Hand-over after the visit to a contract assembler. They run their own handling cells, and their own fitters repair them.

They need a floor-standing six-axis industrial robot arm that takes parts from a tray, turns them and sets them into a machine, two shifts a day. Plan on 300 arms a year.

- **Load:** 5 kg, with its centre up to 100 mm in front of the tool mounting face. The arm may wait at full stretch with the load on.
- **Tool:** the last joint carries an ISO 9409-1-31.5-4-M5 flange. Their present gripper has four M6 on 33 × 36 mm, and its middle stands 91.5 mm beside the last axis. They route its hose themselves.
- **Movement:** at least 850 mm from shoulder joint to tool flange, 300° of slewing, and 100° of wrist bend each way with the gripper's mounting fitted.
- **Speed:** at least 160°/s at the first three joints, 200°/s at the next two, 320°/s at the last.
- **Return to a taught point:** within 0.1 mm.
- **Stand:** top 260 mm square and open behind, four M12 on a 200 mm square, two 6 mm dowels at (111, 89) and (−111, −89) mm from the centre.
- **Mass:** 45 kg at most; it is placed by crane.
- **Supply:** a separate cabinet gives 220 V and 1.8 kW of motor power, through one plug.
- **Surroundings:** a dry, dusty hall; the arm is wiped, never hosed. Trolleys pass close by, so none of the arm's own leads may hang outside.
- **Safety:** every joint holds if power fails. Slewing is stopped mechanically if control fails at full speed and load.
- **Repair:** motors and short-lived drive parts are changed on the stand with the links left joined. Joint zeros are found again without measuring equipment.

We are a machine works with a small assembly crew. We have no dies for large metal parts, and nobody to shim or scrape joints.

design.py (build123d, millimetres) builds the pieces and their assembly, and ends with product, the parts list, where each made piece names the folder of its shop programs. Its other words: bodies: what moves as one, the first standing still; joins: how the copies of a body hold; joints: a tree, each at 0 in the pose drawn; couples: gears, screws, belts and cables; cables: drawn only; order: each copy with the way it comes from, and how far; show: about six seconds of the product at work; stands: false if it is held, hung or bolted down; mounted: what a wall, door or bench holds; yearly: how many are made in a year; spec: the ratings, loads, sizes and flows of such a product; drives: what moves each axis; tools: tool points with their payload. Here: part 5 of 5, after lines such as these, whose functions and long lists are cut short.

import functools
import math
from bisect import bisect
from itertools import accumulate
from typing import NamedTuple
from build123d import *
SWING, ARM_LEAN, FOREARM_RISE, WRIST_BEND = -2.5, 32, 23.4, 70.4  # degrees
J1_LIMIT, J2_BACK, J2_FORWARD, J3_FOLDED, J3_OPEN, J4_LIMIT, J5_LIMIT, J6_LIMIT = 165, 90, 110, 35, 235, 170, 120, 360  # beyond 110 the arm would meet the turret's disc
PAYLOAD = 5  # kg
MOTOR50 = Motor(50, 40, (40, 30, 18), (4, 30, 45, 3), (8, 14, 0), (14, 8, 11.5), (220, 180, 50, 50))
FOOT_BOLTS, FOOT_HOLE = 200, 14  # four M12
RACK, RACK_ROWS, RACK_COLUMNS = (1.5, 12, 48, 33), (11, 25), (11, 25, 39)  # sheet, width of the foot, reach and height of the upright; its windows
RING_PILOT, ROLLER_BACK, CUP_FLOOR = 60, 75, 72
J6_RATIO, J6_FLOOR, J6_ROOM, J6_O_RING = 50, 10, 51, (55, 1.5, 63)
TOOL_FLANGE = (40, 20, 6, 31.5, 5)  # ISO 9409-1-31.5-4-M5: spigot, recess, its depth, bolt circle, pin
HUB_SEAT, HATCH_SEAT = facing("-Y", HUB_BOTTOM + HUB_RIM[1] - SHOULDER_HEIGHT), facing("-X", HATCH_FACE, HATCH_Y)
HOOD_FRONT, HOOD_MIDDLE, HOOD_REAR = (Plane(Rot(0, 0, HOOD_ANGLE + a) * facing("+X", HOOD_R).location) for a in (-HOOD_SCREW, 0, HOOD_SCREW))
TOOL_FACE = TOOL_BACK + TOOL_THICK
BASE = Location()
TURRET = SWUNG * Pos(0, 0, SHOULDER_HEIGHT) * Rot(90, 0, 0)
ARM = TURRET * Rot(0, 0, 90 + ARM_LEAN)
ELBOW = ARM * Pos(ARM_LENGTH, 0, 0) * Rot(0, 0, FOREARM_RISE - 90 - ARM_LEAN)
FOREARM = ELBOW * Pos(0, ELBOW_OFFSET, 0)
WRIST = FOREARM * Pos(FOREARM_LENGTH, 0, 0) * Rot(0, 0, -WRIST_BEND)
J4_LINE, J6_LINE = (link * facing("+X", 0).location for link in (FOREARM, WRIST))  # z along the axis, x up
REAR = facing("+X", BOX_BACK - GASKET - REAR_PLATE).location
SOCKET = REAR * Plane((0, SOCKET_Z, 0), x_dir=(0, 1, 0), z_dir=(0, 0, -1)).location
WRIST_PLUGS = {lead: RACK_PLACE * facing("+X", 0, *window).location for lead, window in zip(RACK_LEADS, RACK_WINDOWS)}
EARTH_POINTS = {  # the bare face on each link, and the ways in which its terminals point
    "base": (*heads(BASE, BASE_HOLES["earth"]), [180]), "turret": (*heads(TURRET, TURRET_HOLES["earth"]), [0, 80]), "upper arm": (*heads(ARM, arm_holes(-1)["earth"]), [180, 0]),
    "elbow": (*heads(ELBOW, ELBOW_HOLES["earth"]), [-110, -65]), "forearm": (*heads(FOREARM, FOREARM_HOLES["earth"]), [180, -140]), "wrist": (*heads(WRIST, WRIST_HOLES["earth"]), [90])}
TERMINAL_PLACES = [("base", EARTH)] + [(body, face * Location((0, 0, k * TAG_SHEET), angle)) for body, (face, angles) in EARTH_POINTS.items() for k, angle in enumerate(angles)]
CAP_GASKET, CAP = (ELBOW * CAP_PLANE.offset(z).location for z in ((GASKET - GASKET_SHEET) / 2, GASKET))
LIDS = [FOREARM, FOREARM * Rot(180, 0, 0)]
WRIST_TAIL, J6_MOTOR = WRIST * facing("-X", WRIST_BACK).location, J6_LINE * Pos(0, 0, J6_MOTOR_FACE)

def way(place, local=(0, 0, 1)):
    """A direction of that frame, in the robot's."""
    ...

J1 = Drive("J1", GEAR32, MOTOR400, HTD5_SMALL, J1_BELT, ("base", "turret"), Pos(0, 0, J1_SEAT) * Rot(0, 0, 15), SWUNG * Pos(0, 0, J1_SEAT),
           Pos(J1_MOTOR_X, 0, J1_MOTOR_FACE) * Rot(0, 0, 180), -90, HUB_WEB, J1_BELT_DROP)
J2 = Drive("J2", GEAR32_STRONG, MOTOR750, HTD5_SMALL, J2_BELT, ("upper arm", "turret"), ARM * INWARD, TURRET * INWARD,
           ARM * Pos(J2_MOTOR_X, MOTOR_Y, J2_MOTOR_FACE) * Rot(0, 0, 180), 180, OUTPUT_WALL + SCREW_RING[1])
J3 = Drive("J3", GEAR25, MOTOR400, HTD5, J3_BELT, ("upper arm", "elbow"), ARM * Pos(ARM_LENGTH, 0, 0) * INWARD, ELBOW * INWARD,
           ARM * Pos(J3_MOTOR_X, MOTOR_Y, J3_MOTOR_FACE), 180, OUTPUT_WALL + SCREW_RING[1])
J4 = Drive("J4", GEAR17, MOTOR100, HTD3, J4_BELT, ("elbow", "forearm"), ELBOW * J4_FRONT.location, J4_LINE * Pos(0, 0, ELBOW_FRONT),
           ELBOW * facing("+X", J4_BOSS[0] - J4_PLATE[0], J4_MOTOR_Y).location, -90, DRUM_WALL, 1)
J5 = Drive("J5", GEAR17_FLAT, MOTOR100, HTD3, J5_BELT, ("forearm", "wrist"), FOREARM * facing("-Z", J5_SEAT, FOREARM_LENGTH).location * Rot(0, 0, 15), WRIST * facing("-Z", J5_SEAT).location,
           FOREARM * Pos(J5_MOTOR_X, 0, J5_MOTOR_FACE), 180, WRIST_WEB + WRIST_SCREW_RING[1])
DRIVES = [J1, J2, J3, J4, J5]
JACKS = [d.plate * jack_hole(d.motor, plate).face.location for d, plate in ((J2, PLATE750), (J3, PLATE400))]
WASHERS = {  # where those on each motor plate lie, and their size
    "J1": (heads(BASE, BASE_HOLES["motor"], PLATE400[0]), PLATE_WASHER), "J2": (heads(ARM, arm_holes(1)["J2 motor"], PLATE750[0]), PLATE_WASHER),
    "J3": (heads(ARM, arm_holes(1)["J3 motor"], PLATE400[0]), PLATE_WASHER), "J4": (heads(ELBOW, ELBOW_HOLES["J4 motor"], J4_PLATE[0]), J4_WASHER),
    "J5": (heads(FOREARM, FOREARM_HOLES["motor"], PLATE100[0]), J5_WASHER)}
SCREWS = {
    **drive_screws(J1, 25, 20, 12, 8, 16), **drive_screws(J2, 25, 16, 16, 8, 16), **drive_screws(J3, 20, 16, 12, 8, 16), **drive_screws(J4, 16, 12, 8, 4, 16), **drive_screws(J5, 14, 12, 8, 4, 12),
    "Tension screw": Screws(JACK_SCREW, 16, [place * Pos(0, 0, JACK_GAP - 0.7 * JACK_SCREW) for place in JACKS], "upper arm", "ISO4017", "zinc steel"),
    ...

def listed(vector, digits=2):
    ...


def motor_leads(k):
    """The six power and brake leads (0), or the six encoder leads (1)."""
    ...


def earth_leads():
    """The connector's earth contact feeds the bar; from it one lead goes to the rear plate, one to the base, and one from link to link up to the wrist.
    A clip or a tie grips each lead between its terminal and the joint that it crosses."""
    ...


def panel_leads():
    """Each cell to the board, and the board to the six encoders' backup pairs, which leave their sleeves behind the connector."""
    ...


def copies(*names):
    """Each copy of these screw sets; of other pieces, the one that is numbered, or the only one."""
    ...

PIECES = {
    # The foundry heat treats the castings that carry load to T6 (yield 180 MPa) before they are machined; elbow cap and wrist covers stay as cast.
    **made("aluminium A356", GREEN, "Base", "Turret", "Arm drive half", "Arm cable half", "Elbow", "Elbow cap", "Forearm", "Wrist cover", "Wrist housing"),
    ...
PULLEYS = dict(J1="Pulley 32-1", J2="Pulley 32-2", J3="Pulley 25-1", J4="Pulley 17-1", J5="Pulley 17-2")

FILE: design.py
PLATES = dict(J1="Motor plate 60-1", J2="Motor plate 80-1", J3="Motor plate 60-2", J4="J4 motor plate-1", J5="J5 motor plate-1")
PLATE_WASHERS = {joint: [f"{name}-{first + k}" for k in range(len(WASHERS[joint][0]))]
                 for joint, name, first in (("J1", "Plate washer", 1), ("J2", "Plate washer", 5), ("J3", "Plate washer", 9), ("J4", "J4 plate washer", 1), ("J5", "J5 plate washer", 1))}
TAGS = {link: [f"Earth terminal-{k}" for k, (body, _) in enumerate(TERMINAL_PLACES[1:], 2) if body == link] for link in EARTH_POINTS}
case = lambda joint: [f"{joint} motor {part}" for part in ("stator", "brake", "encoder")]
clip = lambda k, name="Harness clip": [f"{name}-{k}", f"{name} liner-{k}"]
LEAD_PLUGS = [(f"{kind} socket-{k + 1}", f"{kind} plug-{k + 1}") for kind in ("Arm", "Signal") for k in range(len(RACK_COLUMNS))]
BODIES = {
    "base": ["Base"],
    "turret": ["J1 hub", "Hub dowel", "J1 sleeve", "Turret", "Turret hood", "Turret hatch", *clip(2), "Screw ring 32", "Arm bearing outer ring-1"],
    "upper arm": ["Arm drive half", "Arm cable half", "Arm drive cover", "Arm cable cover", *[f"Vent filter-{k}" for k in (1, 2, 3, 4)], *clip(3), *clip(1, "Small harness clip"), "Plug bracket", *[copy for pair in LEAD_PLUGS for copy in pair],
                  *[f"{name}-{k}" for name in ("Arm dowel", "Arm journal", "Arm bearing inner ring", "Tension nut") for k in (1, 2)]],
    "elbow": ["Elbow", "Screw ring 25", "Elbow bracket", "Elbow tie", "Motor tie-1", "Cap gasket", "Elbow cap", "Arm bearing outer ring-2"],
    "forearm": ["Drum", "Drum seal", "J4 sleeve", "Neck", "Neck dowel-1", "Neck dowel-2", "Forearm", "Forearm tie", "Wrist cover-1", "Wrist cover-2", "Wrist journal", "Wrist bearing inner ring"],
    "wrist": ["Wrist housing", "Screw ring 17", "Wrist cap", "Wrist bearing outer ring", *case("J6"), "Motor tie-2", "J6 centring ring", "J6 motor O-ring", "J6 circular spline", "J6 housing", "J6 O-ring",
              "J6 bearing outer ring", "J6 bearing O-ring", "J6 ring", "J6 seal"],
    "flange": ["J6 flexspline", "Cup washer", "J6 bearing nut", "J6 bearing inner ring", "Output flange", "Tool dowel", "Tool plate"],
    "J6 rotor": ["J6 motor rotor", "J6 wave generator"]}
for link, tags in TAGS.items():
    BODIES[link] += tags
for drive in DRIVES:
    BODIES[drive.bodies[0]] += [f"{drive.name} reducer housing", f"{drive.name} belt", PLATES[drive.name], *PLATE_WASHERS[drive.name], *case(drive.name)]
    BODIES[drive.bodies[1]] += [f"{drive.name} reducer output"]
    BODIES[f"{drive.name} input"] = [f"{drive.name} reducer input", PULLEYS[drive.name]]
    BODIES[f"{drive.name} rotor"] = [f"{drive.name} motor rotor", f"{drive.name} motor pulley"]


def hinge(name, on, moves, place, sense=1, span=None):
    return {"name": name, "type": "hinge", "on": on, "moves": moves, "at": listed(place.position, 3), "axis": listed(way(place) * sense, 6), **({"range": listed(span)} if span else {})}


ELBOW_ANGLE = 90 - ARM_LEAN + FOREARM_RISE  # between upper arm and forearm
JOINTS = [hinge("J1", "base", "turret", J1.output, 1, (-J1_LIMIT - SWING, J1_LIMIT - SWING)),
          hinge("J2", "turret", "upper arm", TURRET, -1, (ARM_LEAN - J2_BACK, ARM_LEAN + J2_FORWARD)),
          hinge("J3", "upper arm", "elbow", ELBOW, -1, (ELBOW_ANGLE - J3_OPEN, ELBOW_ANGLE - J3_FOLDED)),
          hinge("J4", "elbow", "forearm", J4.output, 1, (-J4_LIMIT, J4_LIMIT)),
          hinge("J5", "forearm", "wrist", WRIST, -1, (-J5_LIMIT - WRIST_BEND, J5_LIMIT - WRIST_BEND)),
          hinge("J6", "wrist", "flange", J6_LINE * Pos(0, 0, ROLLER_BACK), 1, (-J6_LIMIT, J6_LIMIT)),
          hinge("J6 rotor", "wrist", "J6 rotor", J6_MOTOR),
          *[hinge(f"{d.name} {part}", d.bodies[0], f"{d.name} {part}", place, round(way(place).dot(way(d.input)))) for d in DRIVES for part, place in (("input", d.input), ("rotor", d.rotor))]]
COUPLES = [*[{"follows": f"{d.name} input", "drive": d.name, "ratio": d.gear.ratio * (1 if d is J2 else -1), "between": copies(f"{d.name} reducer input", f"{d.name} reducer output"), "unit": True} for d in DRIVES],
           *[{"follows": f"{d.name} rotor", "drive": f"{d.name} input", "between": copies(f"{d.name} motor pulley", PULLEYS[d.name]), "belt": f"{d.name} belt-1"} for d in DRIVES],
           {"follows": "J6 rotor", "drive": "J6", "ratio": -J6_RATIO, "between": copies("J6 wave generator", "J6 flexspline"), "unit": True}]
# Through belt and gear the motors give, at 60% efficiency, 95, 179, 76, 25 and 25 N m, and at J6, at 70%, 5.6; for seconds, 3 to 3.5 times that. Each rating is the lesser of this and the reducer's.
# J2's torque tilts J1's output bearing, which is good for 580 N m. J3's could tilt J4's with 157, and that one is good for 124 or so; the controller holds J3 to 120.
RATINGS = dict(J1=(95, 286, 180), J2=(178, 433, 180), J3=(67, 120, 180), J4=(22, 43, 225), J5=(22, 43, 225), J6=(5.4, 18, 360))  # N m rated and peak, degrees a second


def put(names, place=None, travel=0):
    """A step of the order: from along that frame's z, or against it if the travel is negative."""
    names = [names] if isinstance(names, str) else names
    step = {"put": names if names[0][0] == "@" else copies(*names)}
    return step if place is None else {**step, "from": listed(way(place) * math.copysign(1, travel), 6), "travel": abs(travel)}


def led(names, frame, *moves):
    """A step with several straight moves, given in that frame, from the place outward."""
    return {**put(names), "path": [listed(way(frame, move), 4) for move in moves]}


def screw_in(name, travel=0):
    return put(name, SCREWS[name].places[0], travel or SCREWS[name].length + 30)


def group(name, *steps):
    return {"group": name, "steps": list(steps)}


def gear_group(d):
    return group(f"{d.name} gear", put([f"{d.name} reducer {part}" for part in ("housing", "output", "input")]), put(PULLEYS[d.name], d.pulley, 20), screw_in(f"{d.name} pulley screw"))


def motor_group(d, *more):
    """The endless belt is hung on the motor's pulley on the bench. It goes in with the motor, endwise over the reducer's pulley, which has no flanges."""
    return group(f"{d.name} motor", put([*case(d.name), f"{d.name} motor rotor"]), put(PLATES[d.name], d.plate, 45), screw_in(f"{d.name} motor screw", 150),
                 put(f"{d.name} motor pulley", d.plate, 45), screw_in(f"{d.name} set screw"), *more, {**put(f"{d.name} belt"), "in_place": "wound"})


def plate_on(d, travel):
    """The belt is tensioned before these screws are tightened: by its screw at J1 to J3, by a spring gauge on the motor at J4 and J5."""
    return put(PLATE_WASHERS[d.name], WASHERS[d.name][0][0], travel), screw_in(f"{d.name} plate screw", travel)


def earth_on(link, screw, travel):
    return *[put(tag, EARTH_POINTS[link][0], travel) for tag in TAGS[link]], screw_in(screw, travel)


def tie(name):
    return {**put(name), "in_place": "tied"}


def neck_screws(name):
    """Each is drawn out along the neck, then lifted away from it."""
    steps = []
    for copy, place in zip(copies(name), SCREWS[name].places):
        x, y, _ = (J4_LINE.inverse() * place).position
        steps.append(led(copy, J4_LINE, (0, 0, 17 * round(way(place).dot(way(J4_LINE)))), (x, y, 0)))
    return steps


# The base stands on trestles for the steps from below.
ORDER = [
    put("Base"),
    gear_group(J1), put("@J1 gear", BASE, 110), screw_in("J1 reducer screw"), put("J1 seal", BASE, 30),
    put("J1 hub", BASE, 30), screw_in("J1 output screw"), put("Hub dowel", BASE, 30), put("J1 sleeve", BASE, 110), screw_in("J1 sleeve screw", 60),
    put("Turret", BASE, 70), screw_in("Hub screw", 240),
    motor_group(J1), led("@J1 motor", BASE, (0, 0, -26), (8, 0, 0), (0, 0, -160)), screw_in("J1 tension screw", 90), *plate_on(J1, 160),
    *earth_on("base", "Base earth screw", 90), put("Stop block", BASE, 30), screw_in("Stop screw"),
    gear_group(J2), gear_group(J3),
    group("drive half", put("Arm drive half"), put("@J2 gear", ARM, -120), screw_in("J2 reducer screw", 80), put("@J3 gear", ARM, -120), screw_in("J3 reducer screw", 80), put(["Arm dowel-1", "Arm dowel-2"], ARM, -30)),
    put("@drive half", ARM, 130), put("Screw ring 32", ARM, -160), screw_in("J2 output screw", 160),
    put("Elbow", ARM, -130), put("Screw ring 25", ARM, -160), screw_in("J3 output screw", 160),
    *[put([f"Arm bearing outer ring-{k}", f"Arm bearing inner ring-{k}"], ARM, -80) for k in (1, 2)],
    put("Arm cable half", ARM, -130), screw_in("Tie screw", 130), put(["Arm journal-1", "Arm journal-2"], ARM, -80), screw_in("Journal screw", 70),
    *[step for k, d in ((1, J2), (2, J3)) for step in (
        group(f"tensioner {k}", put(f"Tension screw-{k}"), put(f"Tension nut-{k}", JACKS[k - 1], -20)),
        motor_group(d, put(f"@tensioner {k}", JACKS[k - 1], 30)), put(f"@{d.name} motor", ARM, 190), *plate_on(d, 70))],
    gear_group(J4), put("@J4 gear", J4_LINE, 70), screw_in("J4 reducer screw"),
    motor_group(J4), led("@J4 motor", ELBOW, (-13, 0, 0), (-8, 26, 0), (-180, 0, 0)), *plate_on(J4, 170),
    put("Elbow bracket", J4_LINE, -170), screw_in("Bracket screw", 170),
    group("drum", put("Drum"), put("Drum seal", J4_LINE, -20)), put("@drum", J4_LINE, 50), screw_in("J4 output screw"), put("J4 sleeve", J4_LINE, 120), screw_in("J4 sleeve screw"),
    group("J6 input", put([*case("J6"), "J6 motor rotor"]), put("J6 centring ring", J6_LINE, 40), put("J6 motor O-ring", J6_LINE, 40),
          put("J6 wave generator", J6_LINE, 40), screw_in("J6 shaft screw"), screw_in("J6 set screw")),
    group("J6 output", put("J6 ring"), put("J6 seal", J6_LINE, 30), put("Output flange", J6_LINE, 40), put(["J6 bearing outer ring", "J6 bearing inner ring"], J6_LINE, -30),
          put("J6 bearing O-ring", J6_LINE, -30), put("J6 bearing nut", J6_LINE, -30), put("J6 flexspline", J6_LINE, -30), put("Cup washer", J6_LINE, -40), screw_in("Cup screw")),
    # The cup enters the spline while it is still round. The generator goes in last, turned slowly, with 24 V on the motor's brake; the motor comes out the same way.
    group("J6 unit", put("J6 housing"), {**put("J6 O-ring"), "in_place": "opened"}, put("J6 circular spline", J6_LINE, 50), screw_in("Spline screw", 60),
          put("@J6 output", J6_LINE, 50), screw_in("Short ring screw"), put("@J6 input", J6_LINE, -40), screw_in("J6 motor screw", 110)),
    gear_group(J5), motor_group(J5),
    group("neck", put("Neck"), put("Neck dowel-1", J4_LINE, -20), put("Neck dowel-2", J4_LINE, 20)),
    group("forearm", put("Forearm"), put("Wrist housing", J4_LINE, 150), put("@J5 gear", FOREARM, 60), screw_in("J5 reducer screw"), put("Screw ring 17", FOREARM, -110), screw_in("J5 output screw", 110),
          put(["Wrist bearing outer ring", "Wrist bearing inner ring"], FOREARM, -50), put("Wrist journal", FOREARM, -50), screw_in("Wrist journal screw"),
          put("@J5 motor", FOREARM, 150), *plate_on(J5, 45), put("@J6 unit", J6_LINE, 160), screw_in("Ring screw"),
          put("@neck", J4_LINE, -30), *neck_screws("Front neck screw")),
    put("@forearm", J4_LINE, 40), *neck_screws("Rear neck screw"),
    # The harness comes ready made, in three lengths that plug together, and is drawn in here. It has no step of its own
    # The trunk goes from the base up through J1 and J2, small plugs first, guided through the turret's hatch and hood. The wrist leads go one by one, slim plug first, from their motors to the upper arm.
    *earth_on("wrist", "Wrist earth screw", 50), tie("Motor tie-2"), put("Wrist cap", WRIST_TAIL, 40), screw_in("Wrist cap screw"),
    *earth_on("forearm", "Forearm earth screw", 50), tie("Forearm tie"),
    put("Wrist cover-1", LIDS[0], 60), screw_in("Near wrist cover screw"), put("Wrist cover-2", LIDS[1], 60), screw_in("Far wrist cover screw"),
    *earth_on("elbow", "Elbow earth screw", 170), tie("Elbow tie"), tie("Motor tie-1"), put("Cap gasket", CAP, 60), put("Elbow cap", CAP, 60), screw_in("Elbow cap screw", 60),
    led(clip(2), TURRET, (-30, 0, 0), (0, 25, 0), (-90, 0, 0)), screw_in("Turret clip screw", 130), *earth_on("turret", "Turret earth screw", 50),
    put("Turret hatch", TURRET * HATCH_SEAT.location, 40), screw_in("Hatch screw"),
    put("Turret hood", TURRET * HOOD_FRONT.location, 90), *[put(copy, place, 40) for copy, place in zip(copies("Hood screw"), SCREWS["Hood screw"].places)],
    *earth_on("upper arm", "Arm earth screw", 50), put("Plug bracket", ARM, -50), screw_in("Plug bracket screw", 50),
    *[put(pair, place, -30) for pair, place in zip(LEAD_PLUGS, WRIST_PLUGS.values())], put(clip(3), ARM, -50), put(clip(1, "Small harness clip"), ARM, -50), screw_in("Clip screw"),
    put("Arm drive cover", ARM, 50), screw_in("Drive cover screw"), put("Arm cable cover", ARM, -50), screw_in("Cable cover screw"),
    put(["Vent filter-1", "Vent filter-2"], ARM, 30), put(["Vent filter-3", "Vent filter-4"], ARM, -30),
    put(["Base plug", "Base socket"], BASE, -90), screw_in("Base plug screw", 90), put(clip(1), BASE, -90), screw_in("Base clip screw", 90),
    group("rear panel", put("Rear plate"), put(["Connector housing", "Connector insert", "Connector lever-1", "Connector lever-2"], SOCKET, 40), screw_in("Connector screw", 60),
          put([f"Connector nut-{k}" for k in (1, 2, 3, 4)], REAR, 30), screw_in("Earth screw"), put("Earth terminal", REAR, 30), put("Earth nut", REAR, 30), put("Earth bar", REAR, 30), screw_in("Earth bar screw"),
          put([f"Board spacer-{k}" for k in (1, 2, 3, 4)], REAR, 30), put("Battery board", REAR, 30), screw_in("Board screw"),
          put("Backup cell-1", REAR, 30), put("Backup cell-2", REAR, 30), put("Cell saddle", REAR, 30), screw_in("Saddle screw")),
    put("Rear gasket", REAR, -50), put("@rear panel", REAR, -50), screw_in("Rear plate screw"), put("Bottom plate", BASE, -30), screw_in("Bottom plate screw"),
    put("Tool dowel", J6_LINE, 30), put("Tool plate", J6_LINE, 30), screw_in("Tool screw")]

product = {
    "name": "Six-axis industrial robot arm, 5 kg",
    "yearly": 300,
    "pieces": PIECES,
    "bodies": {body: copies(*names, *[name for name, screws in SCREWS.items() if screws.body == body]) for body, names in BODIES.items()},
    "joins": [[*copies(a, b), how] for a, b, how in (
        ("Arm bearing outer ring-1", "Turret", "press"), ("Arm bearing outer ring-2", "Elbow", "press"), ("Wrist bearing outer ring", "Wrist housing", "press"),
        ("J1 seal", "Base", "press"), ("Drum seal", "Drum", "press"), ("J6 seal", "J6 ring", "press"),
        ("Vent filter-1", "Arm drive cover", "press"), ("Vent filter-2", "Arm drive cover", "press"), ("Vent filter-3", "Arm cable cover", "press"), ("Vent filter-4", "Arm cable cover", "press"),
        ("Arm dowel-1", "Arm drive half", "press"), ("Arm dowel-2", "Arm drive half", "press"), ("Hub dowel", "J1 hub", "press"),
        ("Neck dowel-1", "Neck", "press"), ("Neck dowel-2", "Neck", "press"), ("Tool dowel", "Output flange", "press"),
        ("Elbow tie", "Elbow bracket", "tie"), ("Motor tie-1", "J4 motor encoder", "tie"), ("Forearm tie", "J5 motor encoder", "tie"), ("Motor tie-2", "J6 motor encoder", "tie"),
        *[(socket, "Plug bracket", "snap") for socket, _ in LEAD_PLUGS])],
    "joints": JOINTS,
    "couples": COUPLES,
    "drives": [{"joint": joint, "by": copies(f"{joint} motor stator", f"{joint} motor rotor"), "rated": rated, "peak": peak, "speed": speed, "brake": True} for joint, (rated, peak, speed) in RATINGS.items()],
    # J5's range is that of the bare flange. This plate's tongue can meet the forearm from 113 degrees on, either way; the controller's tool data stop J5 at 110 while it is fitted.
    "tools": [{"on": "Tool plate-1", "at": listed((J6_LINE * Pos(0, 0, TOOL_FACE)).position), "payload_kg": PAYLOAD}],
    # Supply, all from the controller's cabinet through the base connector:
    #   motors: six servo drives on 220 V AC, 2.5 kVA; rated and peak current J1 and J3 2.8 / 8.4 A, J2 4.8 / 14 A, J4 and J5 1.1 / 3.3 A, J6 0.7 / 2.1 A.
    #   brakes: 24 V DC, 2.5 A in all, each from the brake output of its drive. They close when it is off.
    #   encoders: 5 V DC, 0.9 A in all, and a serial pair each, to its drive; 3.6 V backup, 0.1 mA, from two cells through blocking diodes and 100 ohms on the battery board.
    # Each core has a contact of its own. The 16 A module carries the 18 phases; the 4 A module the 12 brake cores and 24 encoder cores; the encoder shields are clamped to its frame.
    # The six backup pairs end on the battery board, and the six motor earths on the earth bar; these short ends are not drawn
    # The cabinet holds a breaker for the drives and a fuse for each DC rail. Earth leads of 2.5 mm2 bond the rear plate and each link, at a screw of its own: 0.02 ohm from the wrist to the connector.
    # The leads have no jacket: they are loose, fine-stranded ETFE cores in a braided sleeve, greased where they twist, so that the cores slide on each other.
    # Orange, three phases, earth and the brake pair (0.25 mm2, 1.0 across): at J1 to J3 1.5 mm2, 1.85 across, in a 7 mm sleeve; at J4 to J6 0.75 mm2, 1.45 across, in a 5 mm sleeve.
    # Green, for the encoder: three pairs of 0.14 mm2, 0.9 across, in a served shield and a 5 mm sleeve. The leads fill 33% of the J1 sleeve and 45% of the J4 sleeve.
    # A cushioned clip or a tie squeezes the harness on each link, so that each joint twists a length of its own: 310 mm at J1, 300 at J2, 350 at J3, 300 at J4 and 230 at J5,
    # with curls at J2 and J3 and a bow at J5. The leads fill 77 to 81% of the clips. The wrist's earth lead has a curl of its own, and 300 mm between its two ties.
    # The leads part at a plug in the base and at six small ones in the upper arm: 6 ways for a power lead, 8 for an encoder's three pairs and its shield. The earth lead parts at each link's screw.
    # A new J1 belt passes over the base plug, a new J4 belt over the wrist leads' plugs. An encoder's own capacitor keeps its count for the minutes that a plug is open.
    # The stop buttons, on cabinet and pendant, open a two-channel safety relay that cuts the drives' power and the brake supply. The arm has no fan and no other sensor.
    "cables": motor_leads(0) + motor_leads(1) + earth_leads() + panel_leads(),
    "order": ORDER,
    "show": [{"move": {"J1": -60, "J2": 50, "J3": -5, "J4": 0, "J5": 0, "J6": 0}, "seconds": 1.2},
             {"move": {"J2": 72, "J3": -2, "J5": -27}, "seconds": 0.7},
             {"move": {"J2": 40, "J3": -10, "J5": 13}, "seconds": 0.7},
             {"move": {"J1": 25, "J2": 30, "J3": -25, "J4": 90, "J5": -20, "J6": 180}, "seconds": 1.3},
             {"move": {"J1": 110, "J2": 72, "J3": -2, "J4": 0, "J5": -27, "J6": -90}, "seconds": 1.4},
             {"move": {"J1": 0, "J2": 0, "J3": 0, "J5": 0, "J6": 0}, "seconds": 1.4}],
    "stands": False,
    "mounted": ["Base-1"],
    "spec": {"grams": 38200, "volts": 220, "watts": sum(d.motor.watts for d in DRIVES) + MOTOR50.watts,
             "mates": [["Output flange-1", f"PCD {TOOL_FLANGE[3]}"], ["Base-1", f"holes {FOOT_BOLTS}"]]}}
